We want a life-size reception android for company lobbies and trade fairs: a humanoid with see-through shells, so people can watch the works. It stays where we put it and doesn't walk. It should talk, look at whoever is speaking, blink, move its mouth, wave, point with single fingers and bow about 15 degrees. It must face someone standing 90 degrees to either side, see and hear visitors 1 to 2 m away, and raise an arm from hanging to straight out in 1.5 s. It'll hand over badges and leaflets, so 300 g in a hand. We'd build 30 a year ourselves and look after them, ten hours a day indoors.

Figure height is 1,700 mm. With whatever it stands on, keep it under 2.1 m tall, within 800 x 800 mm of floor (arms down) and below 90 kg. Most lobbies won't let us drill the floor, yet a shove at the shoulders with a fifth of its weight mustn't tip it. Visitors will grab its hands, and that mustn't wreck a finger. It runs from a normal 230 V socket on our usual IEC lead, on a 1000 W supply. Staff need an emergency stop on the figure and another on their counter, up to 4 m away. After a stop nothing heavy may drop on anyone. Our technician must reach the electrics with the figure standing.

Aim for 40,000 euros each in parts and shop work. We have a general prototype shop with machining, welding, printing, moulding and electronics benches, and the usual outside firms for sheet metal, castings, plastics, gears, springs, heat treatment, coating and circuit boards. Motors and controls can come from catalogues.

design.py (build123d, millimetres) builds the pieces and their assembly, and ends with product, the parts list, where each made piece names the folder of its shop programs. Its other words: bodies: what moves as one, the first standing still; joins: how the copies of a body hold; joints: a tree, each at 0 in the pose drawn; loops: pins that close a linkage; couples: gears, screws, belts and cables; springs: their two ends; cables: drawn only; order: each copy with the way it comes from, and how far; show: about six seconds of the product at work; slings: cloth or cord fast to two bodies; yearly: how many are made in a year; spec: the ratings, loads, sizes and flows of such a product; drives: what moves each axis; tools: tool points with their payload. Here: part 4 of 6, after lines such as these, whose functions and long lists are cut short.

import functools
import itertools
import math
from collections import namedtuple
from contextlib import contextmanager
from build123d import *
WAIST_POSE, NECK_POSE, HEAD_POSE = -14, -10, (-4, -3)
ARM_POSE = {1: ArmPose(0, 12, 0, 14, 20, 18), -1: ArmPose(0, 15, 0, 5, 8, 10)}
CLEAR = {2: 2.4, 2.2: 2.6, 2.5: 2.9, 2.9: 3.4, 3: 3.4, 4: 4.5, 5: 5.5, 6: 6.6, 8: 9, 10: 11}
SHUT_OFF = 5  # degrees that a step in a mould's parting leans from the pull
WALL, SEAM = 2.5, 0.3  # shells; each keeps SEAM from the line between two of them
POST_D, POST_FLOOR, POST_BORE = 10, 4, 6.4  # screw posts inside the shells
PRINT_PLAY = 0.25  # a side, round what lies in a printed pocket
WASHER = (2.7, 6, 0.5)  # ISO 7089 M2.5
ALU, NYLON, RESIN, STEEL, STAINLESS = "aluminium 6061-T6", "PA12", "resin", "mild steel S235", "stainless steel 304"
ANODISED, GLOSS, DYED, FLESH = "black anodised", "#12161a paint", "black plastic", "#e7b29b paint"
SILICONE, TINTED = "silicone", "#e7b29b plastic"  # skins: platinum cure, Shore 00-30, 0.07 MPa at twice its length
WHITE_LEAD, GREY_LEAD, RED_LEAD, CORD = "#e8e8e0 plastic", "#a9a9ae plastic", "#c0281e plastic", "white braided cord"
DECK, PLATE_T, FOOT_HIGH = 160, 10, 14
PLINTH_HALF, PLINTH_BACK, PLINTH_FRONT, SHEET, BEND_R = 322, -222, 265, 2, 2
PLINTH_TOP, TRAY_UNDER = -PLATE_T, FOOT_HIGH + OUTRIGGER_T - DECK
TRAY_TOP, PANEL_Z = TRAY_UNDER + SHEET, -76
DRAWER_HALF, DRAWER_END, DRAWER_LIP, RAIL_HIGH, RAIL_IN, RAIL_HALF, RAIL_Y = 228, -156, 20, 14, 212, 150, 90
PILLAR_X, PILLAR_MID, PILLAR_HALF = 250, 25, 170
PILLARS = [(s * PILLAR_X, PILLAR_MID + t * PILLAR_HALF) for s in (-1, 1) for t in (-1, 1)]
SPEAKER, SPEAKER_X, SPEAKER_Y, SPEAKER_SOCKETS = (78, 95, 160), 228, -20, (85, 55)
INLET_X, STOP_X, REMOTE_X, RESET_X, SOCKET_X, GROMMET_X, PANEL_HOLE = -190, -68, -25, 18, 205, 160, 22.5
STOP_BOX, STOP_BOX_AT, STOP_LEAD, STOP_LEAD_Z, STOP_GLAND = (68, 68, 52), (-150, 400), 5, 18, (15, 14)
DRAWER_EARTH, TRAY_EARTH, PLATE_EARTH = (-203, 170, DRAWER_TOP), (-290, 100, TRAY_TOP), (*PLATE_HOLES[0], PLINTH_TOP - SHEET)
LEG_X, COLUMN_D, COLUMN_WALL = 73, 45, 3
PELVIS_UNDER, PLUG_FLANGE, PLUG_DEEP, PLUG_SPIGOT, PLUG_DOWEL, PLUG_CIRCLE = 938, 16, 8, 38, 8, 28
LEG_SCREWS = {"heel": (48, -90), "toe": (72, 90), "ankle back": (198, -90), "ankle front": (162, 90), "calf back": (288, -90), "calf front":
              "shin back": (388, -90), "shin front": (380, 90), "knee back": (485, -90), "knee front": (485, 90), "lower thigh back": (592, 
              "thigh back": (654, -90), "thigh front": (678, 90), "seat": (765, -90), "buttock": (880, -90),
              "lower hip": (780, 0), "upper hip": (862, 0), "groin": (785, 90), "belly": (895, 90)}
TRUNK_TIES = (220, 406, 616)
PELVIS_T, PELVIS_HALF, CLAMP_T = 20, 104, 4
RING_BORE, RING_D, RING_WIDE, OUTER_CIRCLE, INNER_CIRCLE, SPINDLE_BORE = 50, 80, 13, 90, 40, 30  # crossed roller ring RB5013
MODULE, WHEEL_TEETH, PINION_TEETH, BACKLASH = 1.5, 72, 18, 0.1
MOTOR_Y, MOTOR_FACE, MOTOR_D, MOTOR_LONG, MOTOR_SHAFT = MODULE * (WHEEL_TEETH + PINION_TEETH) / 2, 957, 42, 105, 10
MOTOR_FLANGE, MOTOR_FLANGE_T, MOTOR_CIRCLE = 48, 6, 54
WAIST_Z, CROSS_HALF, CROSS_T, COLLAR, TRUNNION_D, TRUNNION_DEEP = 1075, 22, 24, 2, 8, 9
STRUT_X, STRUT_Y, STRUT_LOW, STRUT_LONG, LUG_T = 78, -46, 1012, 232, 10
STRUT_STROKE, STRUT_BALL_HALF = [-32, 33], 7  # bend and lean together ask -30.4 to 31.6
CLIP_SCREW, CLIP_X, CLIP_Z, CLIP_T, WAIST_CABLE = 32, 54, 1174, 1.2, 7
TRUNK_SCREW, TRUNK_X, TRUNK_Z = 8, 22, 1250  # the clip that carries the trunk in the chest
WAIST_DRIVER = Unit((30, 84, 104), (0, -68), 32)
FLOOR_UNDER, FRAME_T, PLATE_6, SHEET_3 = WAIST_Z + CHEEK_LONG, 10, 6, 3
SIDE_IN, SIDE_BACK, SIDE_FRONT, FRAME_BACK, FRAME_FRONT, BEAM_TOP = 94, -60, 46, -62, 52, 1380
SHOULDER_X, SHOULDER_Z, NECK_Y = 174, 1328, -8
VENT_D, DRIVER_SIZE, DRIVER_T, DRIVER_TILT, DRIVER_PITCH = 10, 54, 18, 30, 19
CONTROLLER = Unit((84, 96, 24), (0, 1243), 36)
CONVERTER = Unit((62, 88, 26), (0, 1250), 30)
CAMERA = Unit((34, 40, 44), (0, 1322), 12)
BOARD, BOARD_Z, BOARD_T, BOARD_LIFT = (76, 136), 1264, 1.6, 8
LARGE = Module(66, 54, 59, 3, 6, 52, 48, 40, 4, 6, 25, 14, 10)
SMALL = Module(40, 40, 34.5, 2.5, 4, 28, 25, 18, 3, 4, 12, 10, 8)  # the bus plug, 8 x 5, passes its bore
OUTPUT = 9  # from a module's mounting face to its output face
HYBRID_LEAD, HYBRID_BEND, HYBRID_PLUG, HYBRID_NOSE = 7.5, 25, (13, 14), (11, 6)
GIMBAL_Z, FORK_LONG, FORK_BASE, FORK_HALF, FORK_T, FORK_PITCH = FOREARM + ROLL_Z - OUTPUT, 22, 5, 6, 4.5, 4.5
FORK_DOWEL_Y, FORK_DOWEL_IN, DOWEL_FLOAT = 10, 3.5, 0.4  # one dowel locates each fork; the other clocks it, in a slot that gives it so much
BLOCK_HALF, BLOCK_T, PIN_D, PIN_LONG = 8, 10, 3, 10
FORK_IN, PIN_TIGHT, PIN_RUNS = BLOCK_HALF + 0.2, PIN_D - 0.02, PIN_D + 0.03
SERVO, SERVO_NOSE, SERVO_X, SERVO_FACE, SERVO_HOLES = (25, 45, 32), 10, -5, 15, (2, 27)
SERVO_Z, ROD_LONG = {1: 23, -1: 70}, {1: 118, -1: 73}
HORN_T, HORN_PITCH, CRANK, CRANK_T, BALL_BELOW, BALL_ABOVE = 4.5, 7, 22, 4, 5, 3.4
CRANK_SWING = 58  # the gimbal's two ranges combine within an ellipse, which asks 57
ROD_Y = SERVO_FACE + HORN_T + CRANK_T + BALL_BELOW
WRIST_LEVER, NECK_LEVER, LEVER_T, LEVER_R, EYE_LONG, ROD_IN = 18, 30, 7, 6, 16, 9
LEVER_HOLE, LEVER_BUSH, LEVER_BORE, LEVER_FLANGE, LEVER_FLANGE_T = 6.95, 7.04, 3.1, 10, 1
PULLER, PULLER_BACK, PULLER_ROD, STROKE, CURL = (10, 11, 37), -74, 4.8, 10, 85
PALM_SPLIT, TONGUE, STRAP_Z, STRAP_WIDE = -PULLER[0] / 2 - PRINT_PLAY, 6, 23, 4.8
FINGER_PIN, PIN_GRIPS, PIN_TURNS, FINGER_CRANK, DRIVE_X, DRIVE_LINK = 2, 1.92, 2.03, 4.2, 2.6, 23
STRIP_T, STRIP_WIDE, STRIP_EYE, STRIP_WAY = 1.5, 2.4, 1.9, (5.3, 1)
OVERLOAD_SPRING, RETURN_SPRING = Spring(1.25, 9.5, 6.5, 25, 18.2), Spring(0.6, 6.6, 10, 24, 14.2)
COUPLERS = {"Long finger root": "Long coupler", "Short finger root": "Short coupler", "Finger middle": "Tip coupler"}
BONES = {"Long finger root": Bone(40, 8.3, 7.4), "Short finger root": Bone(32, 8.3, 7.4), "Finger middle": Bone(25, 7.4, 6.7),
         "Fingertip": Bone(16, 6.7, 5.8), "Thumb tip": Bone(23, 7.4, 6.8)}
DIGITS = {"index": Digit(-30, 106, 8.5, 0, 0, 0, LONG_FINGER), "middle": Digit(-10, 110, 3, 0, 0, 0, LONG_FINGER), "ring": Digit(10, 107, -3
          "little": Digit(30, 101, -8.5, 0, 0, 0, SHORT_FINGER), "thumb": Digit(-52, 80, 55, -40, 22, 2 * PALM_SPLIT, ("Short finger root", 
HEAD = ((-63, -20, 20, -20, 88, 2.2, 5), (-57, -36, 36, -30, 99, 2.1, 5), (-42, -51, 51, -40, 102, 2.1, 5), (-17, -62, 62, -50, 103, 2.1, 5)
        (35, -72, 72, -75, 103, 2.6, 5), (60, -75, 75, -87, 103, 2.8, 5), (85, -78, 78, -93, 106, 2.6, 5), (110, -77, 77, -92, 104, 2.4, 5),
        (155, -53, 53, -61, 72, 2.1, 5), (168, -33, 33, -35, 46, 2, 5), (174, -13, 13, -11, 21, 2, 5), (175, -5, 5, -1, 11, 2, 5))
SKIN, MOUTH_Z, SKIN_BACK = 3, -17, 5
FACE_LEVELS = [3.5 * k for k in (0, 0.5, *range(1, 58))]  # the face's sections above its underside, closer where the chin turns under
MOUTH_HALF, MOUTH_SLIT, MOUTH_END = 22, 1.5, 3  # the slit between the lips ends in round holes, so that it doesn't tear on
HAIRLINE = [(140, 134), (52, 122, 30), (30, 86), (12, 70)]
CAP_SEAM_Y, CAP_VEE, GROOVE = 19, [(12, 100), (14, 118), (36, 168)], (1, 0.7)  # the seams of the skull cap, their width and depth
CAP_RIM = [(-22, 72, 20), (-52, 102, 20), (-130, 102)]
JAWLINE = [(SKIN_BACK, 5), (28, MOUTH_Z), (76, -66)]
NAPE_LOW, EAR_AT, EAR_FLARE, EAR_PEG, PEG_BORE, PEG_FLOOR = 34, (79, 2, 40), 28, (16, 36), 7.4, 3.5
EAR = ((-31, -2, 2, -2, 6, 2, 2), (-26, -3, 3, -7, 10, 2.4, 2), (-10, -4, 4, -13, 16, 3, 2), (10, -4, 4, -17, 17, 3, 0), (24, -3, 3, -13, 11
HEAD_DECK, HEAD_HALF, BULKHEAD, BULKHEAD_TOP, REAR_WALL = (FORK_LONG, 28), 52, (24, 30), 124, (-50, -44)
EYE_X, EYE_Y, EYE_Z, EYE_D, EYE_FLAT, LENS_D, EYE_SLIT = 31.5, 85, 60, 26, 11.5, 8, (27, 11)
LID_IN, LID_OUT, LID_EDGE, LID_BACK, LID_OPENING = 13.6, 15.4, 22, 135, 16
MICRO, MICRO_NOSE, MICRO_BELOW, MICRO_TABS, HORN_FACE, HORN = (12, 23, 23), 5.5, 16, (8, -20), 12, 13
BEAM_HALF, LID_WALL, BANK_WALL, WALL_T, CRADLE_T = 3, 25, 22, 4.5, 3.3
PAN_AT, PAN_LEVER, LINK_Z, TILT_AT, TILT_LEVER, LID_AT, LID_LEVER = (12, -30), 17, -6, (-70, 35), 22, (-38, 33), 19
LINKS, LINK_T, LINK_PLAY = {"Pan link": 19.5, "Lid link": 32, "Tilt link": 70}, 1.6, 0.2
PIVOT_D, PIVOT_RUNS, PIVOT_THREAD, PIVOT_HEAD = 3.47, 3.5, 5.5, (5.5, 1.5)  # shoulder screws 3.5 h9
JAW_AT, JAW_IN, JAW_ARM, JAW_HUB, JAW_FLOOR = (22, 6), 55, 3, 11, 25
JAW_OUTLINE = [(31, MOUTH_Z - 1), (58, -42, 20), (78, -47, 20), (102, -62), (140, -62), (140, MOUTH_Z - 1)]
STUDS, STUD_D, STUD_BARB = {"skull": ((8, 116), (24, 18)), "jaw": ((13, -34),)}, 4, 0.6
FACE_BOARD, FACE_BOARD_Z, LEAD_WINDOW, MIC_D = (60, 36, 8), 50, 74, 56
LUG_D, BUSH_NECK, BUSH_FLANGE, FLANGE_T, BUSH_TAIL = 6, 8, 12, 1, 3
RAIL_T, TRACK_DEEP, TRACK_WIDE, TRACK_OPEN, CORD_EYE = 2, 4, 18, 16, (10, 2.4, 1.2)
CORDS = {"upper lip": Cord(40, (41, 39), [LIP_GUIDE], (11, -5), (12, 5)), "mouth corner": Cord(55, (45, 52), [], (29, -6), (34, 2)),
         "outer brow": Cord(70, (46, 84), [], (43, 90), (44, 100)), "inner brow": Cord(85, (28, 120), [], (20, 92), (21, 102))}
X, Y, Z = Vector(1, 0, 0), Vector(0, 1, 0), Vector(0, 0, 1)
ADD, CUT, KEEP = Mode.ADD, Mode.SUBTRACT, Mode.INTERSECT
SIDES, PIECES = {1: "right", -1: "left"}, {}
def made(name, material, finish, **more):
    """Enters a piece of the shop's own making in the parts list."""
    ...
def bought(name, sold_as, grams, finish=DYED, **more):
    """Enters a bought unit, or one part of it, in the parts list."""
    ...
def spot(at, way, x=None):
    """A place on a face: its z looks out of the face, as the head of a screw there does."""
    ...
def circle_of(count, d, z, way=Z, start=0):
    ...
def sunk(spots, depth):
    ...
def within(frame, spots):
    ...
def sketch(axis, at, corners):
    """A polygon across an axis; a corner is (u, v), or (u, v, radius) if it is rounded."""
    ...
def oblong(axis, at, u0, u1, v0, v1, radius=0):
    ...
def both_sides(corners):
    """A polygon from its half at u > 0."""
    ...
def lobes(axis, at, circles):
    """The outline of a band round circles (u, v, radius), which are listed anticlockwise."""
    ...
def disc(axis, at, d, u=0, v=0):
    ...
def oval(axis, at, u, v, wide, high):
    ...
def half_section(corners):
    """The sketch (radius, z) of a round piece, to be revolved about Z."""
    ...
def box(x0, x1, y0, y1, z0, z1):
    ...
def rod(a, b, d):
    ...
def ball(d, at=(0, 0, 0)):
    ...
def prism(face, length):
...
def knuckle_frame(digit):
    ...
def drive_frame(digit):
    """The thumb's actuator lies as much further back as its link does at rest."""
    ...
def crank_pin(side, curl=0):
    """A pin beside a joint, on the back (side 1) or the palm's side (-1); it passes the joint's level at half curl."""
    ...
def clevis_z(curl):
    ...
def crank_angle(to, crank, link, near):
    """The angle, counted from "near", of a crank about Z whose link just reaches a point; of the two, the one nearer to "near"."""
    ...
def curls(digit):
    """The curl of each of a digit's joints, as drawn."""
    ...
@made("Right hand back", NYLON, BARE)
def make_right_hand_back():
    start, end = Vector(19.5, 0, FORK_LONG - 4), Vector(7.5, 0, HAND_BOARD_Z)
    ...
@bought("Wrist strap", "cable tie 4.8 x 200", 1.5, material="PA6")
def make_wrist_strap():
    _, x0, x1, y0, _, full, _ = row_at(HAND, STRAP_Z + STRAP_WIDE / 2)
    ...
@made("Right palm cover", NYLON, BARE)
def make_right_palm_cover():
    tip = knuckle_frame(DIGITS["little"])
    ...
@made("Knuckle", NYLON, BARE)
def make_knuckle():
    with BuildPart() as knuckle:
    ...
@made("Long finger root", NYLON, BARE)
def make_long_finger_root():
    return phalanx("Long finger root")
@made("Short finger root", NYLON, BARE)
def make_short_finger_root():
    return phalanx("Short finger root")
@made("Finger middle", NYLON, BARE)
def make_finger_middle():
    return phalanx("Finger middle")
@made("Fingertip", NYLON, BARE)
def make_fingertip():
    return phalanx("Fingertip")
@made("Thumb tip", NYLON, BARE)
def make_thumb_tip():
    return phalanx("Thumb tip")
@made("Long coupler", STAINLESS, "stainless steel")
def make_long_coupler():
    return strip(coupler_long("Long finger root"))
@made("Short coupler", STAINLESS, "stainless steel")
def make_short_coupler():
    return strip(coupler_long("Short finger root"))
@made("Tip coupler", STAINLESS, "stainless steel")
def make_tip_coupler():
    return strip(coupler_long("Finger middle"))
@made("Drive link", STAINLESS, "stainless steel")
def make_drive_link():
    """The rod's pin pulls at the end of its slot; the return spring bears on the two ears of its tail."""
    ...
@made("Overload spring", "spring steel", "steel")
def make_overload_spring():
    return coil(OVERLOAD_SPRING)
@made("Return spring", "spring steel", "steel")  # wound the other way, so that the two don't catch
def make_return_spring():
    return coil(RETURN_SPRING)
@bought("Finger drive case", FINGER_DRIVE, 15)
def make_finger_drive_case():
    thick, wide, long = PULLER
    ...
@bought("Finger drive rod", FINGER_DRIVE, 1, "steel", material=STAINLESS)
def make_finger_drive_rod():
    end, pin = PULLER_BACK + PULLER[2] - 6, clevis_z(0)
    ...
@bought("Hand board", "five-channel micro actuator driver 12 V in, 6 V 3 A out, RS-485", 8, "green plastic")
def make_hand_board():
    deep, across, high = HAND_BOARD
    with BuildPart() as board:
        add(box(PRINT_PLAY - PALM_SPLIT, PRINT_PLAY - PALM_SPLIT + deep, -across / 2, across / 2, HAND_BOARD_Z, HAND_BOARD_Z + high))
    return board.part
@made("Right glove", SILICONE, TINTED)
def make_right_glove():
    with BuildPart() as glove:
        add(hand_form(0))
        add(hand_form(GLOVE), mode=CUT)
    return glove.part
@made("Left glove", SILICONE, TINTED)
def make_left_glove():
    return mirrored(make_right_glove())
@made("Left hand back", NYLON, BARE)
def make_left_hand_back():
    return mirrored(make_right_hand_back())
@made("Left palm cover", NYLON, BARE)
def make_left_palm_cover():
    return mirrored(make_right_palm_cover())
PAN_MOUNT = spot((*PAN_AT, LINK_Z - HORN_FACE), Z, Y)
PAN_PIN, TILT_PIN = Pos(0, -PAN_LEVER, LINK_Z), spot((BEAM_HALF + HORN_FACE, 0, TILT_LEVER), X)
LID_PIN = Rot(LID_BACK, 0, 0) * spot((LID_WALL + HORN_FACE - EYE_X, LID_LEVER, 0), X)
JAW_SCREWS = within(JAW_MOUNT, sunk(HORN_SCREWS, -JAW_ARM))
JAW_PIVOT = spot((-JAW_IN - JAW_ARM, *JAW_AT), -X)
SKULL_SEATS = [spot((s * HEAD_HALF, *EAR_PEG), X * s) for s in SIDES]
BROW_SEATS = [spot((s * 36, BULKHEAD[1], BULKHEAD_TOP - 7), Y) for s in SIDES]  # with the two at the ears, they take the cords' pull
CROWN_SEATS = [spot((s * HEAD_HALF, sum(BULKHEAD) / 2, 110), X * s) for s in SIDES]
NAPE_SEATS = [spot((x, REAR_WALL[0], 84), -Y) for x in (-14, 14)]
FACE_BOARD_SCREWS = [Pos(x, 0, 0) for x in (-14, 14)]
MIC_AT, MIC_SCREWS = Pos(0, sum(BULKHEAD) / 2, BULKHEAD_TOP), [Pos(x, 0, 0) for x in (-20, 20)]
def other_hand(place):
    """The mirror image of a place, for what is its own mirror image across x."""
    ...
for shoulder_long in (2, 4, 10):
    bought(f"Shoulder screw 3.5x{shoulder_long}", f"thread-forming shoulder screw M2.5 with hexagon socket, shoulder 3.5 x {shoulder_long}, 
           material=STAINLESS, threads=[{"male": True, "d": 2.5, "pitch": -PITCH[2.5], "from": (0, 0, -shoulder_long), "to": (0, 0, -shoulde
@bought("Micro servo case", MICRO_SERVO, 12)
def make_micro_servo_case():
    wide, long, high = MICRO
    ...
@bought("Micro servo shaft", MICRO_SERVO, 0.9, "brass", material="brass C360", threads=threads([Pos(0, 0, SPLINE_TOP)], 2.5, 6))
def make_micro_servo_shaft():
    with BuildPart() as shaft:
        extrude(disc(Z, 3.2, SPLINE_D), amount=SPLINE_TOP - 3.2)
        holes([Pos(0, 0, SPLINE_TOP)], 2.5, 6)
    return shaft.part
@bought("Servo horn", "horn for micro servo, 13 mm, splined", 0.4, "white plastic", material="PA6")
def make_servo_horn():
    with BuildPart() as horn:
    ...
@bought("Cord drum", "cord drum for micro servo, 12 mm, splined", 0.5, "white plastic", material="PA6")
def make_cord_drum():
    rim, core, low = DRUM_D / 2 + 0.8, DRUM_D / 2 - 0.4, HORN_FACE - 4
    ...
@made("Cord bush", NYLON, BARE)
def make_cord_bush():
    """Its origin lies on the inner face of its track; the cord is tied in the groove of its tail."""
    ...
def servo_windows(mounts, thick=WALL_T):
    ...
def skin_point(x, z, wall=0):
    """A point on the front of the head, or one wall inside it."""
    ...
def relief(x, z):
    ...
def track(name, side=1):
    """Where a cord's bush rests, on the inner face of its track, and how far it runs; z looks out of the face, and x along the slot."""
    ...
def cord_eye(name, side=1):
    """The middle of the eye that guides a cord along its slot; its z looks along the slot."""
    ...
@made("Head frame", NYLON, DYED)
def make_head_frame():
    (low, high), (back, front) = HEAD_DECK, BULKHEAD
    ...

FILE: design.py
@made("Eye cradle", NYLON, DYED)
def make_eye_cradle():
    top, lug = LINK_Z - HORN_FACE, BEAM_HALF + 0.3
    with BuildPart() as cradle:
        extrude(sketch(Z, top - CRADLE_T, both_sides([(37, PAN_AT[1] - 9, 3), (35.5, 4, 3.5)])), amount=CRADLE_T)
        extrude(oblong(Z, top - WALL_T, -36, 36, PAN_AT[1] - 4, PAN_AT[1] + 4, 2), amount=WALL_T)  # under the servos' screws
        for s in SIDES:
            extrude(disc(Z, top, 6.4, s * EYE_X), amount=-top - EYE_FLAT - 0.2)
            extrude(sketch(X, s * (lug + 2) - 2, [(-9, top), (4, top), (4, 4, 3.5), (-4, 4, 3.5)]), amount=4)
        extrude(lobes(X, lug, [(0, 0, 3.6), (0, TILT_LEVER, 3)]), amount=4)
        extrude(disc(X, lug + 4, 5.6, 0, TILT_LEVER), amount=BEAM_HALF + HORN_FACE - lug - 4)
        servo_windows([PAN_MOUNT, other_hand(PAN_MOUNT)])
        holes([Pos(s * EYE_X, 0, -EYE_FLAT) for s in SIDES], PIVOT_RUNS, 12)
        holes([spot((20, 0, 0), X)], PIN_TURNS, 40)
        pilots([TILT_PIN], 2.5, PIVOT_THREAD + 2)
    return cradle.part


@made("Eyeball", NYLON, "white paint")
def make_eyeball():
    with BuildPart() as eye:
        Sphere(EYE_D / 2)
        split(bisect_by=Plane.XY.offset(-EYE_FLAT))
        extrude(lobes(Z, LINK_Z - PIVOT_THREAD, [(0, -6, 4), (0, -PAN_LEVER, 2.8)]), amount=PIVOT_THREAD)
        holes([spot((0, EYE_D, 0), Y)], LENS_D + 0.1, 2 * EYE_D)
        holes([spot((EYE_D, 0, 0), X)], 2.4, 2 * EYE_D)  # the axle goes in through here
        pilots([spot((0, 0, -EYE_FLAT), -Z)], 2.5, EYE_FLAT)
        pilots([PAN_PIN], 2.5, PIVOT_THREAD)
    return eye.part


@bought("Eye camera", "USB camera module 5 V 0.5 W, 8 mm", 2, "#2a1a10 plastic")
def make_eye_camera():
    with BuildPart() as camera:
        revolve(half_section([(0, -8), (LENS_D / 2, -8), (LENS_D / 2, EYE_D / 2 - 0.7), (1.5, EYE_D / 2 - 0.1), (0, EYE_D / 2 - 0.1)]), Axis.Z)
    return camera.part


@made("Right eyelid", NYLON, FLESH)
def make_right_eyelid():
    ray = lambda a, r: (r * math.cos(math.radians(a)), r * math.sin(math.radians(a)))
    hub = BEAM_HALF + 4.6 - EYE_X
    with BuildPart() as lid:
        Sphere(LID_OUT)
        extrude(sketch(X, -20, [(0, 0), ray(LID_EDGE, 30), ray(80, 30), ray(LID_BACK, 30)]), amount=32, mode=KEEP)
        extrude(disc(X, hub, 6), amount=-hub - 12)
        extrude(lobes(X, LID_PIN.position.X - PIVOT_THREAD, [(*ray(LID_BACK - 16, 13), 3), (*ray(LID_BACK, LID_LEVER), 2.8)]), amount=PIVOT_THREAD)
        add(ball(2 * LID_IN), mode=CUT)
        extrude(disc(X, 0, LID_OPENING), amount=LID_OUT, mode=CUT)  # the outer corner ends in a land
        holes([spot((0, 0, 0), X)], PIN_TURNS, 30)
        pilots([LID_PIN], 2.5, PIVOT_THREAD)
    return lid.part


def face_link(name):
    with BuildPart() as link:
        extrude(lobes(Z, LINK_PLAY, [(0, 0, 3.2), (LINKS[name], 0, 3.2)]), amount=LINK_T)
        extrude(oblong(Z, LINK_PLAY, 4, LINKS[name] - 4, -2, 2, 1), amount=2 * LINK_T)  # a rib against buckling
        holes([Pos(x, 0, LINK_PLAY + LINK_T) for x in (0, LINKS[name])], PIVOT_RUNS, LINK_T)
    return link.part


@made("Pan link", NYLON, DYED)
def make_pan_link():
    return face_link("Pan link")


@made("Lid link", NYLON, DYED)
def make_lid_link():
    return face_link("Lid link")


@made("Tilt link", NYLON, DYED)
def make_tilt_link():
    return face_link("Tilt link")


@bought("Face board", "16-channel servo controller 6 V 10 A with a 1 A resettable fuse on each channel, RS-485, with USB hub", 25, "#d8d8d0 plastic")
def make_face_board():
    wide, high, thick = FACE_BOARD
    with BuildPart() as board:
        extrude(oblong(Z, 0, -wide / 2, wide / 2, -high / 2, high / 2, 2), amount=BOARD_T)
        for y in (-high / 2 + 5, high / 2 - 5):  # servo headers
            add(box(4 - wide / 2, wide / 2 - 4, y - 3.8, y + 3.8, BOARD_T, thick))
        holes(sunk(FACE_BOARD_SCREWS, -BOARD_T), CLEAR[2.2], BOARD_T)
    return board.part


@bought("Microphone array", "USB array of four microphones 5 V 1 W", 14, "green plastic")
def make_microphone_array():
    with BuildPart() as array:
        extrude(disc(Z, 0, MIC_D), amount=BOARD_T)
        with Locations((0, 0, BOARD_T)), PolarLocations(MIC_D / 2 - 6, 4, 45):
            Box(4, 3, 2.4)
        holes(sunk(MIC_SCREWS, -BOARD_T), CLEAR[2.2], BOARD_T)
    return array.part


@functools.cache
def face_body(wall):
    """The head with the relief of the face, or the room one wall inside it."""
    half = (2.5, 5, 8, 11, 14.5, 18, 22, 27, 33, 40, 48, 58, 70, 83, 98, 116, 138, 165)
    angles = [90 - a for a in reversed(half)] + [90] + [90 + a for a in half]
    rows = inset([row_at(HEAD, HEAD[0][0] + wall + level) for level in FACE_LEVELS], wall)
    sections = [[rim_point(row, a) for a in angles] for row in rows]
    return Solid.make_loft([closed_curve([p + Y * relief(p.X, p.Z) * (p.Y > 40) for p in points]) for points in sections])


def across_head(corners, draw_in=inside):
    return prism(draw_in(sketch(X, -100, corners)), 200)


def face_room():
    """The mask's outline from the side. Its mould parts there, so no stretch of it runs along the pull."""
    (temple, high), (chin, low), lean = HAIRLINE[-1], JAWLINE[-1], math.tan(math.radians(SHUT_OFF))
    return across_head([*HAIRLINE, (SKIN_BACK - SEAM, high - lean * (temple - SKIN_BACK + SEAM)), (SKIN_BACK - SEAM, 5), *JAWLINE[1:], (140, low - lean * (140 - chin))])


def peg_holes():
    return [rod((s * 60, *EAR_PEG), (s * 110, *EAR_PEG), PEG_BORE) for s in SIDES]


def face_openings():
    """The mouth, and the eye slits with the room for the lids behind them."""
    slit = box(-MOUTH_HALF, MOUTH_HALF, 70, 130, MOUTH_Z - MOUTH_SLIT / 2, MOUTH_Z + MOUTH_SLIT / 2)
    cuts = [slit.fuse(*(rod((s * MOUTH_HALF, 70, MOUTH_Z), (s * MOUTH_HALF, 130, MOUTH_Z), MOUTH_END) for s in SIDES)).clean()]
    for s in SIDES:
        cuts += [ball(2 * LID_OUT + 1.6, (s * EYE_X, EYE_Y, EYE_Z)).fuse(prism(oval(Y, EYE_Y, s * EYE_X, EYE_Z, *EYE_SLIT), 40))]
    return cuts


def stud_seats(bone):
    """Just behind the bone's inner face."""
    return [spot(skin_point(s * x, z, SKIN + WALL) - Y * 1.4, Y) for x, z in STUDS[bone] for s in SIDES]


def stud(seat, d, root):
    """A barbed stud on its seat; "root" is the rest of its outline, into the skin."""
    r = d / 2
    return Solid.revolve(half_section([(0, -2.5), (r - 0.6, -2.5), (r + STUD_BARB, -0.5), (r + STUD_BARB, 0), (r, 0), *root, (0, root[-1][1])]), 360, Axis.Z).moved(seat)


def studs():
    """The studs that button the skin to skull and jaw, and the lugs for the cords' bushes."""
    top = BUSH_TAIL + RAIL_T + 2 * PRINT_PLAY + FLANGE_T
    root = [(LUG_D / 2, top), (BUSH_FLANGE / 2 - 0.5, top), (BUSH_FLANGE / 2 - 0.5, top + 14)]
    lugs = [stud(track(name, s)[0] * Pos(0, 0, -BUSH_TAIL), LUG_D, root) & face_body(SKIN / 2) for name in CORDS for s in SIDES]
    return [stud(seat, STUD_D, [(STUD_D / 2, WALL + 3 + relief(seat.position.X, seat.position.Z))]) for bone in STUDS for seat in stud_seats(bone)] + lugs


@made("Face skin", SILICONE, TINTED)
def make_face_skin():
    """One mask from brow to chin: the jaw opens the lips, and the cheeks stretch."""
    with BuildPart() as skin:
        add(face_body(0))
        add(face_room(), mode=KEEP)
        add(face_body(SKIN), mode=CUT)
        add(face_openings() + peg_holes(), mode=CUT)
        add(studs())
    return skin.part


def bone_shell(region, posts=()):
    add(body(HEAD, SKIN + 0.05, 40))
    add(region, mode=KEEP)
    add(body(HEAD, SKIN + WALL, 40).cut(*posts) if posts else body(HEAD, SKIN + WALL, 40), mode=CUT)


@made("Front skull", NYLON, DYED)
def make_front_skull():
    with BuildPart() as skull:
        bone_shell(across_head([*HAIRLINE, (SKIN_BACK + 1, 70), (SKIN_BACK + 1, 18), (54, 18, 10), (66, MOUTH_Z + 3), (140, MOUTH_Z + 3)]), [post(s) for s in SKULL_SEATS])
        tracks, slot, room = [track(name, s) for name in CORDS for s in SIDES], BUSH_NECK / 2 + PRINT_PLAY, BUSH_FLANGE / 2 + PRINT_PLAY
        for seat, run in tracks:
            pad = prism(oblong(Z, 0, -BUSH_FLANGE / 2 - 1, run + CORD_EYE[0] + 3, -TRACK_WIDE / 2, TRACK_WIDE / 2, 3), 2 * TRACK_DEEP)
            add(pad.moved(seat) & body(HEAD, SKIN + 1, 40))
        for s, seat in zip(SIDES, BROW_SEATS):
            add(post(seat, 9) & body(HEAD, SKIN + 1, 40))
            extrude(oblong(Y, 60, s * 12, s * 50, EYE_Z - 30, EYE_Z + 24, 12), amount=60, mode=CUT)
        for seat, run in tracks:
            for z, r, high in ((-6, room, 6), (-1, slot, RAIL_T + 2), (RAIL_T, room, 8)):
                add(prism(lobes(Z, z, [(-TRACK_OPEN, 0, r), (run, 0, r)]), high).moved(seat), mode=CUT)
            holes([seat * Pos(-TRACK_OPEN, 0, 2 * TRACK_DEEP)], 2 * room + 0.5, 2 * TRACK_DEEP + 2)  # the bush goes in here
        add([Solid.make_torus(*CORD_EYE[1:]).moved(cord_eye(name, s)) for name in CORDS for s in SIDES])
        pilots([seat * Rot(180, 0, 0) for seat in BROW_SEATS], 2.2, 8)
        post_holes(SKULL_SEATS, 2.2)
        holes(sunk(SKULL_SEATS, -POST_FLOOR - 30), PEG_BORE, 30)
        holes(sunk(stud_seats("skull"), -8), STUD_D + 0.1, 10)
    return skull.part


@made("Jaw", NYLON, DYED)
def make_jaw():
    y, z = JAW_AT
    with BuildPart() as jaw:
        hubs = [rod((s * JAW_IN, y, z), (s * 80, y, z), 2 * JAW_HUB) for s in SIDES]
        chin = across_head(JAW_OUTLINE)
        bone_shell(chin.fuse(prism(lobes(X, -100, [(y, z, JAW_HUB + 0.5), (y + 25, MOUTH_Z - 6, 8)]), 200)).clean(), hubs)
        # The tongue and the back of the mouth hide the neck's gimbal while the jaw is open
        mouth = sketch(X, -26, [(60, MOUTH_Z + 13), (60, MOUTH_Z - 8, 4), (110, MOUTH_Z - 8), (110, MOUTH_Z - 6), (62, MOUTH_Z - 6, 2), (62, MOUTH_Z + 13)])
        add(prism(mouth, 52) & body(HEAD, SKIN + 1, 40))
        holes(sunk([*JAW_SCREWS, JAW_PIVOT], -12), WASHER[1] + 0.6, 12)
        holes(JAW_SCREWS, CLEAR[2.5], JAW_ARM)
        holes([JAW_PIVOT], PIVOT_RUNS, JAW_ARM)
        extrude(lobes(X, JAW_IN, [(y, z + v, 3 + PRINT_PLAY) for v in (0, 2 * JAW_HUB)]), amount=2 + PRINT_PLAY, mode=CUT)  # it slides up over the horn's spigot
        holes(sunk(stud_seats("jaw"), -8), STUD_D + 0.1, 10)
    return jaw.part


@made("Skull cap", NYLON, "#26282c paint")
def make_skull_cap():
    with BuildPart() as cap:
        panel(HEAD, across_head([*HAIRLINE, *CAP_RIM, (-130, 200), (140, 200)]), [post(s, 9) for s in CROWN_SEATS], 40)
        post_holes(CROWN_SEATS, 2.2)
        wide, deep = GROOVE
        vee = sketch(Y, -130, [*CAP_VEE, *((x + wide, z) for x, z in reversed(CAP_VEE))])
        seams = [box(-90, 90, CAP_SEAM_Y - wide / 2, CAP_SEAM_Y + wide / 2, 0, 200), *(prism(face, 130 + CAP_SEAM_Y) for face in (vee, -vee.mirror(Plane.YZ)))]
        for seam in seams:
            add(seam.cut(body(HEAD, deep, 40)), mode=CUT)
        holes(within(MIC_AT, circle_of(4, MIC_D - 12, 60, start=45)), 3, 40)  # sound inlets
    return cap.part


@made("Nape cover", RESIN, "clear")
def make_nape_cover():
    with BuildPart() as cover:
        panel(HEAD, across_head([(SKIN_BACK - SEAM, 70), *CAP_RIM, (-130, NAPE_LOW), (SKIN_BACK - SEAM, NAPE_LOW)]), [post(s, 9) for s in NAPE_SEATS], 40)
        post_holes(NAPE_SEATS, 2.2)
    return cover.part


@made("Right ear", NYLON, FLESH)  # printed and screwed on through its canal, not moulded with the face
def make_right_ear():
    at = Pos(*EAR_AT) * Rot(0, 0, EAR_FLARE)
    with BuildPart() as ear:
        add(body(EAR, 0, 12).moved(at))
        add(body(EAR, 0, 12).scale(0.7).moved(at * Pos(4.8, 0, 2)), mode=CUT)
        add(rod((68, *EAR_PEG), (75, *EAR_PEG), 11))
        add(body(HEAD, -0.3, 40), mode=CUT)
        add(rod((HEAD_HALF + POST_FLOOR, *EAR_PEG), (74, *EAR_PEG), PEG_BORE - 2 * PRINT_PLAY))
        sink(sunk(SKULL_SEATS[:1], -POST_FLOOR), [(2.3, 40), (2.3, PEG_FLOOR), (CLEAR[2.2] / 2, PEG_FLOOR), (CLEAR[2.2] / 2, 0)])
    return ear.part


@made("Left eyelid", NYLON, FLESH)
def make_left_eyelid():
    return mirrored(make_right_eyelid())


@made("Left ear", NYLON, FLESH)
def make_left_ear():
    return mirrored(make_right_ear())


# ==================== Assembly ====================

# ---- Where each copy stands, what it moves with, and in which order it goes in
# Machine screws without a lock nut go in with medium thread locker; screws in nylon lock themselves in the thread that they form.

PLACES, BODIES, ORDER = {}, {"stand": []}, [[]]
JOINS, JOINTS, LOOPS, COUPLES, DRIVES, TOOLS, CABLES = [], [], [], [], [], [], []
SPRINGS = []
SCREWS = {"Cap": "ISO4762 M", "Button": "ISO7380 M", "Countersunk": "ISO10642 M", "Set": "ISO4026 M", "Tapping": "TAPPING "}


def numbers(vector):
    return [round(v, 4) + 0 for v in vector]


def true_axis(vector):
    """The pins and the slide of a flat linkage must stay square to each other, so an axis isn't rounded."""
    return list(vector)


def step(names, way, travel=250, then=None):
    """Copies come in along a way; "then" is a further move on their way out."""
    moves = {"path": [numbers(way * travel), numbers(then)]} if then else {"from": numbers(way), "travel": travel}
    ORDER[-1].append({"put": list(names), **(moves if ORDER[-1] else {})})


@contextmanager
def bench(name, way, travel=400):
    """What is put inside this block is built aside, and then goes in as one."""
    ORDER.append([])
    yield
    steps = ORDER.pop()
    ORDER[-1].append({"group": name, "steps": steps})
    ORDER[-1].append({"put": [f"@{name}"], **({"from": numbers(way), "travel": travel} if any("put" in s for s in ORDER[-1]) else {})})

class Link:
    """A frame on one rigid body. It is worked out for the right side; side -1 mirrors all that it gives."""

    def __init__(self, name, frame, side=1):
        self.name, self.frame, self.side = name, frame, side
        BODIES.setdefault(name, [])

    def at(self, place):
        return Link(self.name, self.frame * place, self.side)

    def other_side(self, side):
        """The same body, seen from its left: only for frames on its plane of symmetry."""
        plane = Plane(self.frame)
        flip = lambda v: Vector(side * v.X, v.Y, v.Z)
        return Link(self.name, Plane(flip(plane.origin), flip(plane.x_dir) * side, flip(plane.z_dir)).location, side)

    def point(self, *xyz):
        p = (self.frame * Pos(Vector(*xyz))).position
        return Vector(self.side * p.X, p.Y, p.Z)

    def way(self, vector):
        return (self.point(vector) - self.point(0, 0, 0)).normalized()

    def handed(self, piece):
        return f"{SIDES[self.side].capitalize()} {piece}"

    def copy(self, piece, place=Pos(), even=X):
        """One more copy of a piece; "even" is the axis across which the piece is its own mirror image."""
        here = self.at(place)
        x, z = (here.way(axis) * (self.side if axis == even else 1) for axis in (X, Z))
        PLACES.setdefault(piece, []).append(Plane(here.point(0, 0, 0), x, z).location)
        BODIES[self.name].append(name := f"{piece}-{len(PLACES[piece])}")
        return name

    def fit(self, piece, way, place=Pos(), even=X, travel=250):
        step([name := self.copy(piece, place, even)], self.way(way), travel)
        return name

    def screws(self, kind, d, length, spots, then=None):
        piece = f"{kind} screw {'' if kind == 'Tapping' else 'M'}{d}x{length}"
        PIECES[piece], ways = {"bought": f"{SCREWS[kind]}{d}x{length}"}, {}
        for s in spots:
            ways.setdefault(tuple(numbers(self.at(s).way(Z))), []).append(self.copy(piece, s))
        for way, names in ways.items():
            step(names, Vector(way), length + (7 if then else 6), then and self.way(then) * 120)
        return [name for names in ways.values() for name in names]

    def shell(self, piece, way, seats, kind="Button", d=3, length=8, even=X):
        """A shell and the screws in its posts."""
        name = self.fit(piece, way, even=even)
        self.screws(kind, d, length, sunk(seats, -POST_FLOOR))
        return name

    def dowel(self, d, length, place, tight_in, kind="Dowel", knurl="end"):
        """Plain pins go into reamed metal, knurled ones into nylon."""
        sold_as = {"bought": f"ISO2338 {d}x{length}"} if kind == "Dowel" else {"bought": f"hardened steel pin {d} x {length} with knurled {knurl}", "material": "steel C45", "finish": "steel"}
        PIECES[piece := f"{kind} {d}x{length}"] = sold_as
        step([name := self.copy(piece, place * Pos(0, 0, -length))], self.at(place).way(Z), length + 25)
        JOINS.append([name, tight_in, "press"])

    def joint(self, name, kind, place, axis, frame, limits=None, **more):
        """The link that moves on this one, with its own frame given in this one's."""
        way = self.at(place).way(axis) * (self.side if kind == "hinge" else 1)
        JOINTS.append({"name": name, "type": kind, "on": self.name, "moves": name, "at": numbers(self.at(place).point(0, 0, 0)), "axis": true_axis(way),
                       **({"range": limits} if limits else {}), **more})
        return Link(name, self.frame * frame, self.side)

    def hinge(self, name, place, axis, limits=None, pose=0, **more):
        """Limits count from the neutral pose; the joint list counts them from the pose as drawn."""
        turned = place * Location((0, 0, 0), tuple(axis), pose)
        return self.joint(name, "hinge", place, axis, turned, limits and [round(v - pose, 1) for v in limits], **more)

    def seen_from(self, other, *xyz):
        """A point of this link in the other's frame."""
        return (other.frame.inverse() * self.frame * Pos(Vector(*xyz))).position

    def via(self, *stations):
        """Points of a cable on this link, each (x, y, z, heading)."""
        return [[self.name, numbers(self.point(*at)), numbers(self.way(Vector(way)))] for *at, way in stations]


def drive(link, by, rated, peak, speed, **more):
    DRIVES.append({"joint": link.name, "by": list(by), "rated": rated, "peak": peak, "speed": speed, **more})


def cable(d, *stretches, finish="black rubber"):
    CABLES.append({"d": d, "finish": finish, "through": [point for stretch in stretches for point in stretch]})


def rounded(radius, *corners):
    """The stations of a stiff lead that is laid from corner to corner, with bends of this radius."""
    points = [Vector(c) for c in corners]
    ways = [(b - a).normalized() for a, b in zip(points, points[1:])]
    stops = [(*points[0], ways[0])]
    for corner, before, after in zip(points[1:], ways, ways[1:]):
        turn, inward = math.acos(before.dot(after)), before.cross(after).cross(before).normalized()
        start, count = corner - before * radius * math.tan(turn / 2), math.ceil(turn / math.radians(30))
        for t in (turn * k / count for k in range(count + 1)):
            at = start + (before * math.sin(t) + inward * (1 - math.cos(t))) * radius
            stops += [(*at, before * math.cos(t) + inward * math.sin(t))] * ((at - Vector(stops[-1][:3])).length > 0.5)
    return [*(stop for stop in stops if (Vector(stop[:3]) - points[-1]).length > 0.5), (*points[-1], ways[-1])]


def twin_lead(d, *stretches, finishes=(RED_LEAD, "black rubber")):
    """Supply and return of a flat servo lead, side by side; its signal cores run between them."""
    points, sides = [point for stretch in stretches for point in stretch], [Vector(1, 0.1, 0.01)]
    for _, _, way in points:
        sides.append(Vector(way).cross(sides[-1]).cross(Vector(way)).normalized())
    for shift, finish in zip((-d / 2, d / 2), finishes):
        cable(d, [[name, numbers(Vector(at) + side * shift), way] for (name, at, way), side in zip(points, sides[1:])], finish=finish)


def copies(piece, shape):
    return [place * shape for place in PLACES[piece]]


stand = Link("stand", Pos(0, 0, DECK))


def earth_stud(place):
    stand.screws("Button", 4, 10, [under_sheet(place)])
    stand.fit("Earth lug", Z, Pos(place))
    stand.fit("Nut M4", Z, Pos(place) * Pos(0, 0, 1.2))


def plinth():
    PIECES.update({"Nut M3": {"bought": "ISO4032 M3"}, "Nut M4": {"bought": "ISO4032 M4"}, "Clinch nut M4": {"bought": "CLINCH M4"}})
    tray = stand.fit("Plinth tray", Z)
    JOINS.extend([stand.fit("Clinch nut M4", -Y, s * Rot(180, 0, 0), travel=20), tray, "press"] for s in sunk(DRAWER_SCREWS, 2 * SHEET))
    earth_stud(TRAY_EARTH)
    for side in SIDES:
        stand.other_side(side).fit("Drawer rail", Z, Pos(0, RAIL_Y, TRAY_TOP), even=Y)
    stand.screws("Tapping", 2.9, 9.5, RAIL_FIXINGS)
    for x, y in PILLARS:
        stand.fit("Plinth pillar", Z, Pos(x, y, TRAY_TOP))
    for side in SIDES:
        bar = stand.other_side(side).at(Pos(PILLAR_X, PILLAR_MID, TRAY_UNDER))
        bar.fit("Outrigger", -Z, even=Y)
        bar.screws("Countersunk", 10, 30, OUTRIGGER_SCREWS)
        for foot in FEET:
            bar.fit("Machine foot", -Z, foot, travel=30)


def drawer():
    with bench("drawer", Y, 480):
        sheet = stand.fit("Plinth drawer", Z)
        for name, unit in DRAWER_UNITS.items():
            stand.fit(name, Z, on_drawer(unit))
        stand.screws("Button", 4, 8, UNIT_SCREWS)
        earth_stud(DRAWER_EARTH)
        inlet = stand.at(on_face(INLET_X))
        inlet.fit("Mains inlet", Z)
        inlet.screws("Button", 3, 10, INLET_EARS)
        for ear in sunk(INLET_EARS, 3 + SHEET):
            inlet.fit("Nut M3", -Z, ear * Rot(180, 0, 0), travel=20)
        for name, x in (("Stop button", STOP_X), ("Stop socket", REMOTE_X), ("Reset button", RESET_X), ("Trunk socket", SOCKET_X)):
            stand.fit(name, Y, on_face(x))
            stand.fit("Panel nut", -Y, on_face(x) * Pos(0, 0, -SHEET - 5), travel=50)
        JOINS.append([stand.fit("Grommet", Y, on_face(GROMMET_X)), sheet, "snap"])
    stand.screws("Button", 4, 8, DRAWER_SCREWS)
    with bench("desk stop", Z):
        stand.fit("Stop box", Z, Pos(*STOP_BOX_AT, -DECK))
        stand.fit("Stop button", Z, Pos(*STOP_BOX_AT, STOP_BOX[2] - DECK), travel=60)


LEGS = [Link("stand", stand.frame * Pos(LEG_X, 0, 0), side) for side in SIDES]


def legs():
    with bench("base", Z):
        plate = stand.fit("Base plate", Z)
        for leg in LEGS:
            with bench(f"{SIDES[leg.side]} leg", Z):
                sole, column = leg.fit("Sole plate", Z), leg.fit("Leg column", Z)
                plug = leg.fit("Column plug", Z, Pos(0, 0, PELVIS_UNDER))
                JOINS.extend([[sole, column, "weld"], [plug, column, "weld"]])  # TIG
                leg.dowel(PLUG_DOWEL, 20, Pos(0, 0, PELVIS_UNDER + 8), plug)
        stand.screws("Countersunk", 8, 20, SOLE_BOLTS)
        stand.fit("Plinth hood", -Z)
        stand.fit("Earth lug", -Z, PLATE_STUD)
        stand.screws("Button", 4, 10, sunk([PLATE_STUD], -1.2))
    stand.screws("Countersunk", 10, 30, ANCHORS)
    for z in TRUNK_TIES:
        ORDER[-1].append({"put": [tie := LEGS[0].copy("Cord grip", Pos(0, 0, z))], "in_place": "tied"})
        JOINS.append([tie, "Leg column-1", "tie"])
    for side in SIDES:
        JOINS.append([stand.fit("Speaker", Z, Pos(side * SPEAKER_X, SPEAKER_Y, 0)), plate, "rests"])

def leg_shells():
    for leg in LEGS:
        for piece, name in (("Shoe heel", "heel"), ("Shoe toe", "toe"), (leg.handed("ankle back shell"), "ankle back"), ("Knee panel", "knee back"), ("Knee shell", "knee front"),
                            *((f"{name} shell".capitalize(), name) for name in ("ankle front", "calf back", "calf front", "shin back", "shin front"))):
            leg.shell(piece, Y * math.copysign(1, LEG_SCREWS[name][1]), [column_seat(name)])
        for name, way in (("lower thigh back", -Y), ("lower thigh front", Y), ("thigh back", -Y), ("thigh front", Y), ("lower hip", X), ("upper hip", X),
                          ("groin", Y), ("belly", Y), ("buttock", -Y)):
            leg.shell(leg.handed(f"{name} shell"), way, [column_seat(name)])
        leg.screws("Button", 3, 10, sunk([HIP_SEAT], -POST_FLOOR))
        leg.shell(leg.handed("seat panel"), -Y, [column_seat("seat")])
    LEGS[0].shell("Sacrum panel", -Y, sacrum_seats(-LEG_X), length=10)


turn = stand.hinge("waist turn", Pos(), Z, (-45, 45), WAIST_POSE)
cross = turn.hinge("waist bend", Pos(0, 0, WAIST_Z), -X, (-10, 20))
chest = cross.hinge("waist lean", Pos(), Y, (-15, 15)).at(Pos(0, 0, -WAIST_Z))
CHEST_SIDES, STRUTS = [chest.other_side(side) for side in SIDES], []


def fit_bearing(name, inner, outer, inner_place, outer_place, way, travel=60, then=None):
    step(rings := [inner.copy(f"{name} inner ring", inner_place), outer.copy(f"{name} outer ring", outer_place)], way, travel, then)
    return rings[0]


def fit_module(name, m, fixed, mount, moving, moving_mount, length=12):
    """A module goes into its seat from behind, and is screwed from the output side."""
    parts = [fixed.copy(f"{name} case", mount, Y if m is LARGE else X), moving.copy(f"{name} output", moving_mount)]
    step(parts, fixed.at(mount).way(-Z), 20)
    fixed.screws("Button", m.screw, length, within(mount, case_screws(m, PLATE_6)))
    if m is LARGE:  # held by its contacts and latch
        JOINS.append([fixed.at(mount * HYBRID_SOCKET).fit("Hybrid plug", Z, even=Y, travel=HYBRID_NOSE[1] + 2), parts[0], "press"])
    return parts


def fit_bush(link, name, place, tight_in):
    JOINS.append([link.at(place).fit(name, Z, travel=12), tight_in, "press"])


def fit_unit(link, name, unit, place, thick):
    link.at(place).fit(name, Z)
    link.screws("Button", 4, 10, unit_holes(place, unit, thick))


def pelvis():
    ratio = WHEEL_TEETH / PINION_TEETH
    pinion = stand.hinge("waist pinion", Pos(0, MOTOR_Y, 0), Z, pose=-ratio * WAIST_POSE)
    with bench("pelvis", Z):
        stand.fit("Pelvis plate", Z)
        fit_bearing("Waist bearing", turn, stand, Pos(0, 0, RING_UNDER), Pos(0, 0, RING_UNDER), Z)
        stand.fit("Outer clamp ring", Z, Pos(0, 0, RING_TOP))
        stand.screws("Cap", 4, 12, circle_of(6, OUTER_CIRCLE, RING_TOP + CLAMP_T))
        wheel = turn.fit("Waist spindle", Z)
        clamp = turn.fit("Inner clamp ring", -Z, Pos(0, 0, RING_UNDER - CLAMP_T))
        JOINS.append([turn.fit("Cable bush", -Z, Pos(0, 0, RING_UNDER - CLAMP_T), travel=20), clamp, "snap"])
        turn.screws("Cap", 4, 10, circle_of(6, INNER_CIRCLE, RING_UNDER - CLAMP_T, -Z))
    stand.screws("Cap", 5, 30, PELVIS_SCREWS)
    stand.shell("Gear guard", Z, GUARD_SCREWS, length=10)
    with bench("waist motor", -Z, 80):
        step(motor := [stand.copy("Waist motor case", MOTOR_AT), pinion.copy("Waist motor shaft", Pos(0, 0, MOTOR_FACE))], -Z)
        small = pinion.fit("Waist pinion", Z)
        for length, seat in SET_SCREWS.items():
            pinion.screws("Set", 4, length, [seat])
    stand.screws("Cap", 4, 12, within(MOTOR_AT, sunk(MOTOR_SCREWS, -MOTOR_FLANGE_T)), -Z)
    COUPLES.append({"follows": pinion.name, "drive": turn.name, "ratio": -ratio, "between": [small, wheel]})
    drive(turn, motor, 12, 24, 45)  # the motor gives 30; the driver's current limit spares the pinion's shaft. Starting with both arms out asks 6


def cheeks(link, places, first):
    for k, place in enumerate(places, first):
        out = link.at(place).way(Z)
        JOINS.append([fit_bearing("Cross bearing", cross, link, TRUNNIONS[k] * Pos(0, 0, COLLAR), place, out, 10, Z * 120), f"Trunnion-{k + 1}", "press"])
        step([link.copy("Waist cheek", place)], out, 10, Z * 120)


def waist():
    head = -5.5  # screw heads lie in their counterbores
    with bench("waist", Z):
        turn.fit("Waist platform", Z)
        with bench("universal joint", Z):
            block = cross.fit("Waist cross", Z)
            JOINS.extend([cross.at(place).fit("Trunnion", Z, travel=30), block, "press"] for place in TRUNNIONS)
            for s in SIDES:
                fit_bush(cross, "Large bush", spot((0, 0, s * CROSS_T / 2), Z * s), block)
            cheeks(turn, LOWER_CHEEKS, 0)
        turn.screws("Cap", 5, 16, sunk(through_frame(LOWER_CHEEKS, CHEEK_SCREWS), -head))
        for lug in LUGS:
            turn.fit("Strut lug", Z, lug)
        turn.fit("Waist driver", Z, WAIST_DRIVER_AT)
        turn.screws("Cap", 4, 12, sunk(through_frame(LUGS, LUG_SCREWS) + through_frame([WAIST_DRIVER_AT], unit_screws(WAIST_DRIVER)), -head - 1))
    turn.screws("Cap", 5, 16, sunk(SPINDLE_SCREWS, -FRAME_T))


def struts():
    PIECES["Lock nut M6"] = {"bought": "ISO7040 M6"}
    for top, axis, other, rating in zip(CHEST_SIDES, (cross, chest), (chest, cross), ((40, 60), (35, 70))):
        foot, low = turn.other_side(top.side), Pos(STRUT_X, STRUT_Y, STRUT_LOW)
        STRUTS.append(case := foot.joint(f"{SIDES[top.side]} strut", "ball", low, Z, low))
        ram = case.joint(f"{SIDES[top.side]} strut rod", "slide", Pos(0, 0, 150), Z, Pos(), STRUT_STROKE)
        lower, upper = (spot((STRUT_X, STRUT_Y, STRUT_LOW + v), -X) for v in (0, STRUT_LONG))
        parts = [case.copy("Strut case"), ram.copy("Strut rod")]
        step(parts + [foot.copy("Strut ball", lower), top.copy("Strut ball", upper)], foot.way(-Y))
        foot.fit("Strut spacer", -Y, lower * Rot(180, 0, 0), travel=40)
        for link, eye, thick, length, nut in ((foot, lower, LUG_T, 60, LUG_GAP + LUG_T), (top, upper, PLATE_6, 40, STRUT_BALL_HALF)):
            link.fit("Strut spacer", -Y, eye, travel=40)
            link.screws("Cap", 6, length, [eye * Pos(0, 0, -LUG_GAP - thick) * Rot(180, 0, 0)])
            step([link.copy("Lock nut M6", eye * Pos(0, 0, nut))], link.way(-X), *((8.5, link.way(Y) * 160) if link is foot else (14,)))
        LOOPS.append({"between": [ram.name, chest.name], "type": "ball", "at": numbers(ram.point(0, 0, STRUT_LONG)), "axis": numbers(top.way(X))})
        drive(axis, parts, *rating, 30, **{"with": other.name})  # both struts serve both axes; in bend their lever is 46 upright and 28 fully bowed


neck_turn = chest.hinge("neck turn", NECK_MOUNT, Z, (-60, 60), NECK_POSE)
SWINGS = [side.hinge(f"{SIDES[side.side]} shoulder swing", Pos(SHOULDER_X, 0, SHOULDER_Z), X, (-40, 150), ARM_POSE[side.side].swing) for side in CHEST_SIDES]
YOKE_MOUNT = Pos(-SHOULDER_X, 0, -SHOULDER_Z) * SWING_MOUNT


def chest_frame():
    cheeks(chest, UPPER_CHEEKS, 2)
    floor = chest.fit("Chest floor", Z)
    fit_bush(chest, "Large bush", Pos(0, 0, FLOOR_UNDER + FRAME_T), floor)
    chest.screws("Cap", 5, 16, sunk(through_frame(UPPER_CHEEKS, CHEEK_SCREWS), 5.5))
    with bench("beam", Z):
        beam = chest.fit("Shoulder beam", Z)
        for way in NECK_WAYS:
            fit_bush(chest, "Small bush", way, beam)
        drive(neck_turn, fit_module("Small module", SMALL, chest, NECK_MOUNT, neck_turn, Pos(0, 0, OUTPUT) * POST_MOUNT), 1.5, 4, 120)
        for side, swing in zip(CHEST_SIDES, SWINGS):
            with bench(f"{SIDES[side.side]} side", side.way(X)):
                side.fit("Chest side", X, Pos() if side.side > 0 else Pos(2 * SIDE_MID, 0, 0))
                drive(swing, fit_module("Shoulder module", LARGE, side, SWING_MOUNT, swing, YOKE_MOUNT), 15, 36, 90, brake=True)
            side.screws("Button", 4, 16, side_screws(BEAM_MID, SIDE_IN + PLATE_6))
    for side in CHEST_SIDES:
        side.screws("Button", 4, 16, side_screws(FLOOR_MID, SIDE_IN + PLATE_6))
    struts()
    spine, front = chest.at(SPINE_FACE), chest.at(FRONT_FACE)
    with bench("spine", spine.way(Z)):
        spine.fit("Spine plate", Z)
        fit_unit(chest, "Converter", CONVERTER, CONVERTER_AT, SHEET_3)
        step([spine.copy("Board spacer", s) for s in BOARD_SEATS], spine.way(Z), 20)
        spine.fit("Distribution board", Z, Pos(0, BOARD_Z, BOARD_LIFT))
        spine.screws("Button", 3, 6, sunk(BOARD_SEATS, -BOARD_LIFT - BOARD_T))
        for side in CHEST_SIDES:
            side.at(SPINE_FACE).fit("Cable clip", Z, Pos(0, CLIP_Z, 0), even=Y)
        spine.screws("Button", 3, 6, sunk(CLIP_SEATS, -2 * CLIP_T))
    spine.screws("Button", 3, 10, PANEL_SCREWS)
    with bench("front", front.way(Z)):
        front.fit("Front plate", Z)
        fit_unit(front, "Motion controller", CONTROLLER, Pos(*CONTROLLER.at, 0), SHEET_3)
        fit_unit(front, "Chest camera", CAMERA, Pos(*CAMERA.at, 0), SHEET_3)
        chest.at(TRUNK_CLIP_AT).fit("Trunk clip", Z, travel=40)
        chest.screws("Button", 3, 5, [TRUNK_CLIP_AT * Pos(TRUNK_SCREW, 0, 2 * CLIP_T)])
    front.screws("Button", 3, 10, PANEL_SCREWS)
    for side in CHEST_SIDES:
        side.fit("Shoulder driver", -Y, DRIVER_AT * Rot(0, 0, DRIVER_TILT), even=Y)
        side.screws("Button", 3, 25, sunk(DRIVER_SEATS, -DRIVER_T))


def chest_shells():
    for side in CHEST_SIDES:
        for name, seats in CHEST_SEATS.items():
            side.shell(side.handed(f"{name} shell"), -Y if "back" in name else Y, seats, length=10)
    chest.shell("Spine cover", -Y, within(SPINE_FACE, COVER_SEATS))
    chest.shell("Breast cover", Y, within(FRONT_FACE, COVER_SEATS))


def gimbal_links(base, names, limits, pose):
    block = base.hinge(names[0], Pos(0, 0, GIMBAL_Z), Y, limits[0], pose[0])
    return block, block.hinge(names[1], Pos(), X, limits[1], pose[1])


def gimbal_post(base, tip, lever):
    """The post with its servos, cranks and fixed fork."""
    with bench(f"{base.name} post", base.way(Z), 250):
        frame = base.fit("Gimbal post", Z, even=Y)
        inserts(base, sunk(FOOT_SCREWS, PLATE_6), frame)
        base.fit("Post foot", -Z, even=Y)
        base.screws("Cap", 3, 8, sunk(FOOT_SCREWS, 3.5))
    base.screws("Cap", 3, 12, within(POST_MOUNT, output_screws(SMALL, OUTPUT + PLATE_6)), Y)
    cranks = {}
    for s, mount in SERVO_AT.items():
        level = mount * Rot(0, 0, 90 - 90 * s)
        eye = tip.seen_from(base.at(level), lever, s * ROD_Y, 0)
        pose = crank_angle(eye, CRANK, math.sqrt(ROD_LONG[s] ** 2 - (eye.Z + SERVO_FACE - ROD_Y) ** 2), 0)
        crank = base.hinge(f"{tip.name} crank {'AB'[s < 0]}", level, Z, (-CRANK_SWING, CRANK_SWING), pose)
        step(servo := [base.copy("Bus servo case", mount), crank.copy("Bus servo horn")], base.way(Y * s), 60)
        base.screws("Button", 2.5, 10, SERVO_SCREWS[s])
        crank.fit("Servo crank", Z, even=Y, travel=20)
        crank.screws("Button", 2.5, 8, sunk(HORN_SCREWS, -CRANK_T))
        cranks[s] = crank, servo
    forked(base.at(Pos(0, 0, GIMBAL_Z)), frame)
    return cranks


def inserts(link, seats, holder):
    PIECES["Insert M3x6"] = {"bought": "INSERT M3x6"}
    JOINS.extend([link.at(seat).fit("Insert M3x6", Z, travel=20), holder, "press"] for seat in seats)


def forked(link, holder):
    inserts(link, sunk(FORK_SCREWS, FORK_BASE), holder)
    with bench(f"{link.name} fork", link.way(Z), 40):
        FORKS[link.name] = link.fit("Gimbal fork", Z)
        for seat in FORK_DOWELS:
            link.dowel(PIN_D, PIN_LONG, seat * Rot(180, 0, 0) * Pos(0, 0, PIN_LONG - FORK_DOWEL_IN), FORKS[link.name])
    link.screws("Button", 3, 10, FORK_SCREWS)


def pinned(link):
    for s in SIDES:
        link.dowel(PIN_D, PIN_LONG, spot((0, s * (FORK_IN + FORK_T), 0), Y * s), FORKS[link.name])


def lever_back(seat):
    return seat * Pos(0, 0, -LEVER_T - 2 * LEVER_FLANGE_T) * Rot(180, 0, 0)


def driven_fork(block, tip, holder, lever):
    for seat in lever_seats(lever).values():
        JOINS.extend([tip.at(place).fit("Lever bush", Z, travel=8), holder, "press"] for place in (seat, lever_back(seat)))
    forked(tip.at(DRIVEN_FORK), holder)
    block.fit("Gimbal block", -Z, travel=40)
    pinned(tip.at(DRIVEN_FORK))


def push_rods(base, block, tip, cranks, lever, ratings):
    PIECES.update({f"Push rod M3x{long - 2 * ROD_IN}": {"bought": f"ROD M3x{long - 2 * ROD_IN}"} for long in ROD_LONG.values()})
    PIECES["Lock nut M3"] = {"bought": "ISO10511 M3"}
    pinned(base.at(Pos(0, 0, GIMBAL_Z)))
    for (s, (crank, servo)), axis, other, rating in zip(cranks.items(), (block, tip), (tip, block), ratings):
        long, low, high = ROD_LONG[s], Pos(CRANK, 0, HORN_T + CRANK_T + BALL_BELOW), lever_seats(lever)[s] * Pos(0, 0, BALL_BELOW)
        along = tip.at(high).seen_from(crank, 0, 0, 0) - low.position
        link = crank.joint(crank.name.replace("crank", "rod"), "ball", low, along, spot(low.position, along, Z.cross(along)))
        with bench(link.name, crank.way(Z), 40):
            link.fit(f"Push rod M3x{long - 2 * ROD_IN}", Z, Pos(0, 0, long - ROD_IN))
            for end, holder, seat in ((Pos(), crank, low), (Pos(0, 0, long) * Rot(180, 0, 0), tip, high)):
                link.at(end).fit("Nut M3", -Z, Pos(0, 0, EYE_LONG), travel=20)
                step([link.copy("Rod end", end), holder.copy("Rod end ball", seat)], link.at(end).way(-Z), 20)
        crank.screws("Button", 3, 12, sunk([low], -BALL_ABOVE))
        tip.screws("Button", 3, 25, sunk([high], -BALL_ABOVE))
        tip.at(lever_back(lever_seats(lever)[s])).fit("Lock nut M3", Z, travel=8)
        LOOPS.append({"between": [link.name, tip.name], "type": "ball", "at": numbers(link.point(0, 0, long)), "axis": numbers(crank.way(Z))})
        drive(axis, servo, *rating, **{"with": other.name})


def strip_link(name, first, start, second, end):
    """The body of a flat link, from a pin of one body to a pin of another."""
    frame = spot(start - Y * STRIP_T / 2, Y, second.seen_from(first, end) - start)
    link = first.joint(name, "hinge", Pos(start), Y, frame)
    LOOPS.append({"between": [name, second.name], "at": numbers(second.point(end)), "axis": true_axis(second.way(Y))})
    return link


def finger_pin(link, at, length, tight_in, way=1):
    link.dowel(FINGER_PIN, length, spot(Vector(at) + Y * way * length / 2, Y * way), tight_in, "Knurled pin")


def digit_links(hand, name, digit):
    """The knuckle and the bones of a digit, each with the place of the joint at its far end."""
    links, ends = [hand.at(knuckle_frame(digit))], [Vector()]
    for bone, curl, suffix in zip(digit.bones, curls(digit), ("", " 2", " 3")):
        links.append(links[-1].hinge(f"{SIDES[hand.side]} {name}{suffix}", Pos(ends[-1]), -Y, (0, CURL), curl))
        ends.append(Z * BONES[bone].long)
    return links, ends


def fit_finger_drive(hand, digit, root):
    now, frame, nose = clevis_z(digit.curl), drive_frame(digit), Pos(0, 0, PULLER_BACK + PULLER[2])
    ram = hand.joint(f"{root.name} drive", "slide", frame * nose, Z, frame * Rot(0, 0, digit.roll), [round(clevis_z(CURL) - now - 0.3, 1), round(clevis_z(0) - now + 0.3, 1)])
    seat = hand.at(frame * nose)
    with bench(ram.name, hand.way(-X), 40):
        step(parts := [hand.copy("Finger drive case", frame), ram.copy("Finger drive rod")], hand.way(-X))
        spring = seat.fit("Return spring", Z, travel=30)
        link = strip_link(f"{root.name} drive link", ram, Z * clevis_z(0), root, crank_pin(-1))
        link.fit("Drive link", X, even=Y, travel=20)
        finger_pin(ram, Z * clevis_z(0), 4, parts[1])
        seat.fit("Overload spring", Z, travel=50)
    SPRINGS.append({"copy": spring, "from": [hand.name, numbers(seat.point(0, 0, 0))], "to": [link.name, numbers(seat.point(0, 0, RETURN_SPRING.fitted))]})
    drive(root, parts, 0.2, 0.3, 150)  # 65 and 85 N through the overload spring, on a lever of 3.1 to 4.2


def fit_digit(hand, digit, links, ends):
    """A digit is built from its tip to its knuckle, slid over its drive link, and screwed into the palm."""
    pieces, last = ["Knuckle", *digit.bones], len(digit.bones)
    with bench(links[1].name, links[0].way(Z), 60):
        names = {last: links[last].fit(pieces[last], Z, even=Y)}
        for k in reversed(range(last)):
            link, following, way = links[k], links[k + 1], links[k].way(-Z)
            if k:
                coupler = strip_link(f"{link.name} coupler", following, crank_pin(-1), links[k - 1], ends[k - 1] + crank_pin(1))
                coupler.fit(COUPLERS[pieces[k]], X, even=Y, travel=20)
                finger_pin(following, crank_pin(-1), TONGUE, names[k + 1])
                way = coupler.way(X)
            names[k] = link.copy(pieces[k], even=Y)
            step([names[k]], way, 60)
            finger_pin(link, ends[k], 12, names[k])
            if k + 1 < last:
                finger_pin(link, ends[k] + crank_pin(1), 10, names[k])
    finger_pin(links[1], crank_pin(-1), TONGUE, names[1], -1 if digit.y < -20 else 1)
    links[0].screws("Tapping", 2.2, 9.5, KNUCKLE_SCREWS[:1])


def fit_hand(block, hand):
    back, digits = hand.fit(hand.handed("hand back"), Z), {name: digit_links(hand, name, digit) for name, digit in DIGITS.items()}
    driven_fork(block, hand, back, WRIST_LEVER)
    hand.fit("Hand board", -X, even=Y, travel=40)
    for name, (links, _) in digits.items():
        fit_finger_drive(hand, DIGITS[name], links[1])
    hand.fit(hand.handed("palm cover"), -X, travel=40)
    hand.screws("Tapping", 2.2, 9.5, sunk(PALM_SCREWS, -POST_FLOOR))
    for name, (links, ends) in digits.items():
        fit_digit(hand, DIGITS[name], links, ends)
    glove = hand.fit(hand.handed("glove"), Z)
    ORDER[-1].append({"put": [strap := hand.copy("Wrist strap", even=Y)], "in_place": "tied"})
    JOINS.append([strap, glove, "tie"])


def half_shells(link, halves, straps, screw, even):
    """The first half goes on with the seam's straps behind it, and the second over them."""
    (way, (piece, seats)), (other_way, (other, other_seats)) = halves.items()
    with bench(f"{link.name} shell", link.way(Y * way), 250):
        link.fit(piece, Y * way, even=even)
        for strap in straps:
            link.at(strap).fit("Seam strap", -Z, travel=15)
        link.screws("Tapping", 2.2, 9.5, sunk(strap_seats(straps, way), -POST_FLOOR))
    link.screws(*screw, sunk(seats, -POST_FLOOR))
    link.shell(other, Y * other_way, other_seats, *screw, even=even)
    link.screws("Tapping", 2.2, 9.5, sunk(strap_seats(straps, other_way), -POST_FLOOR))
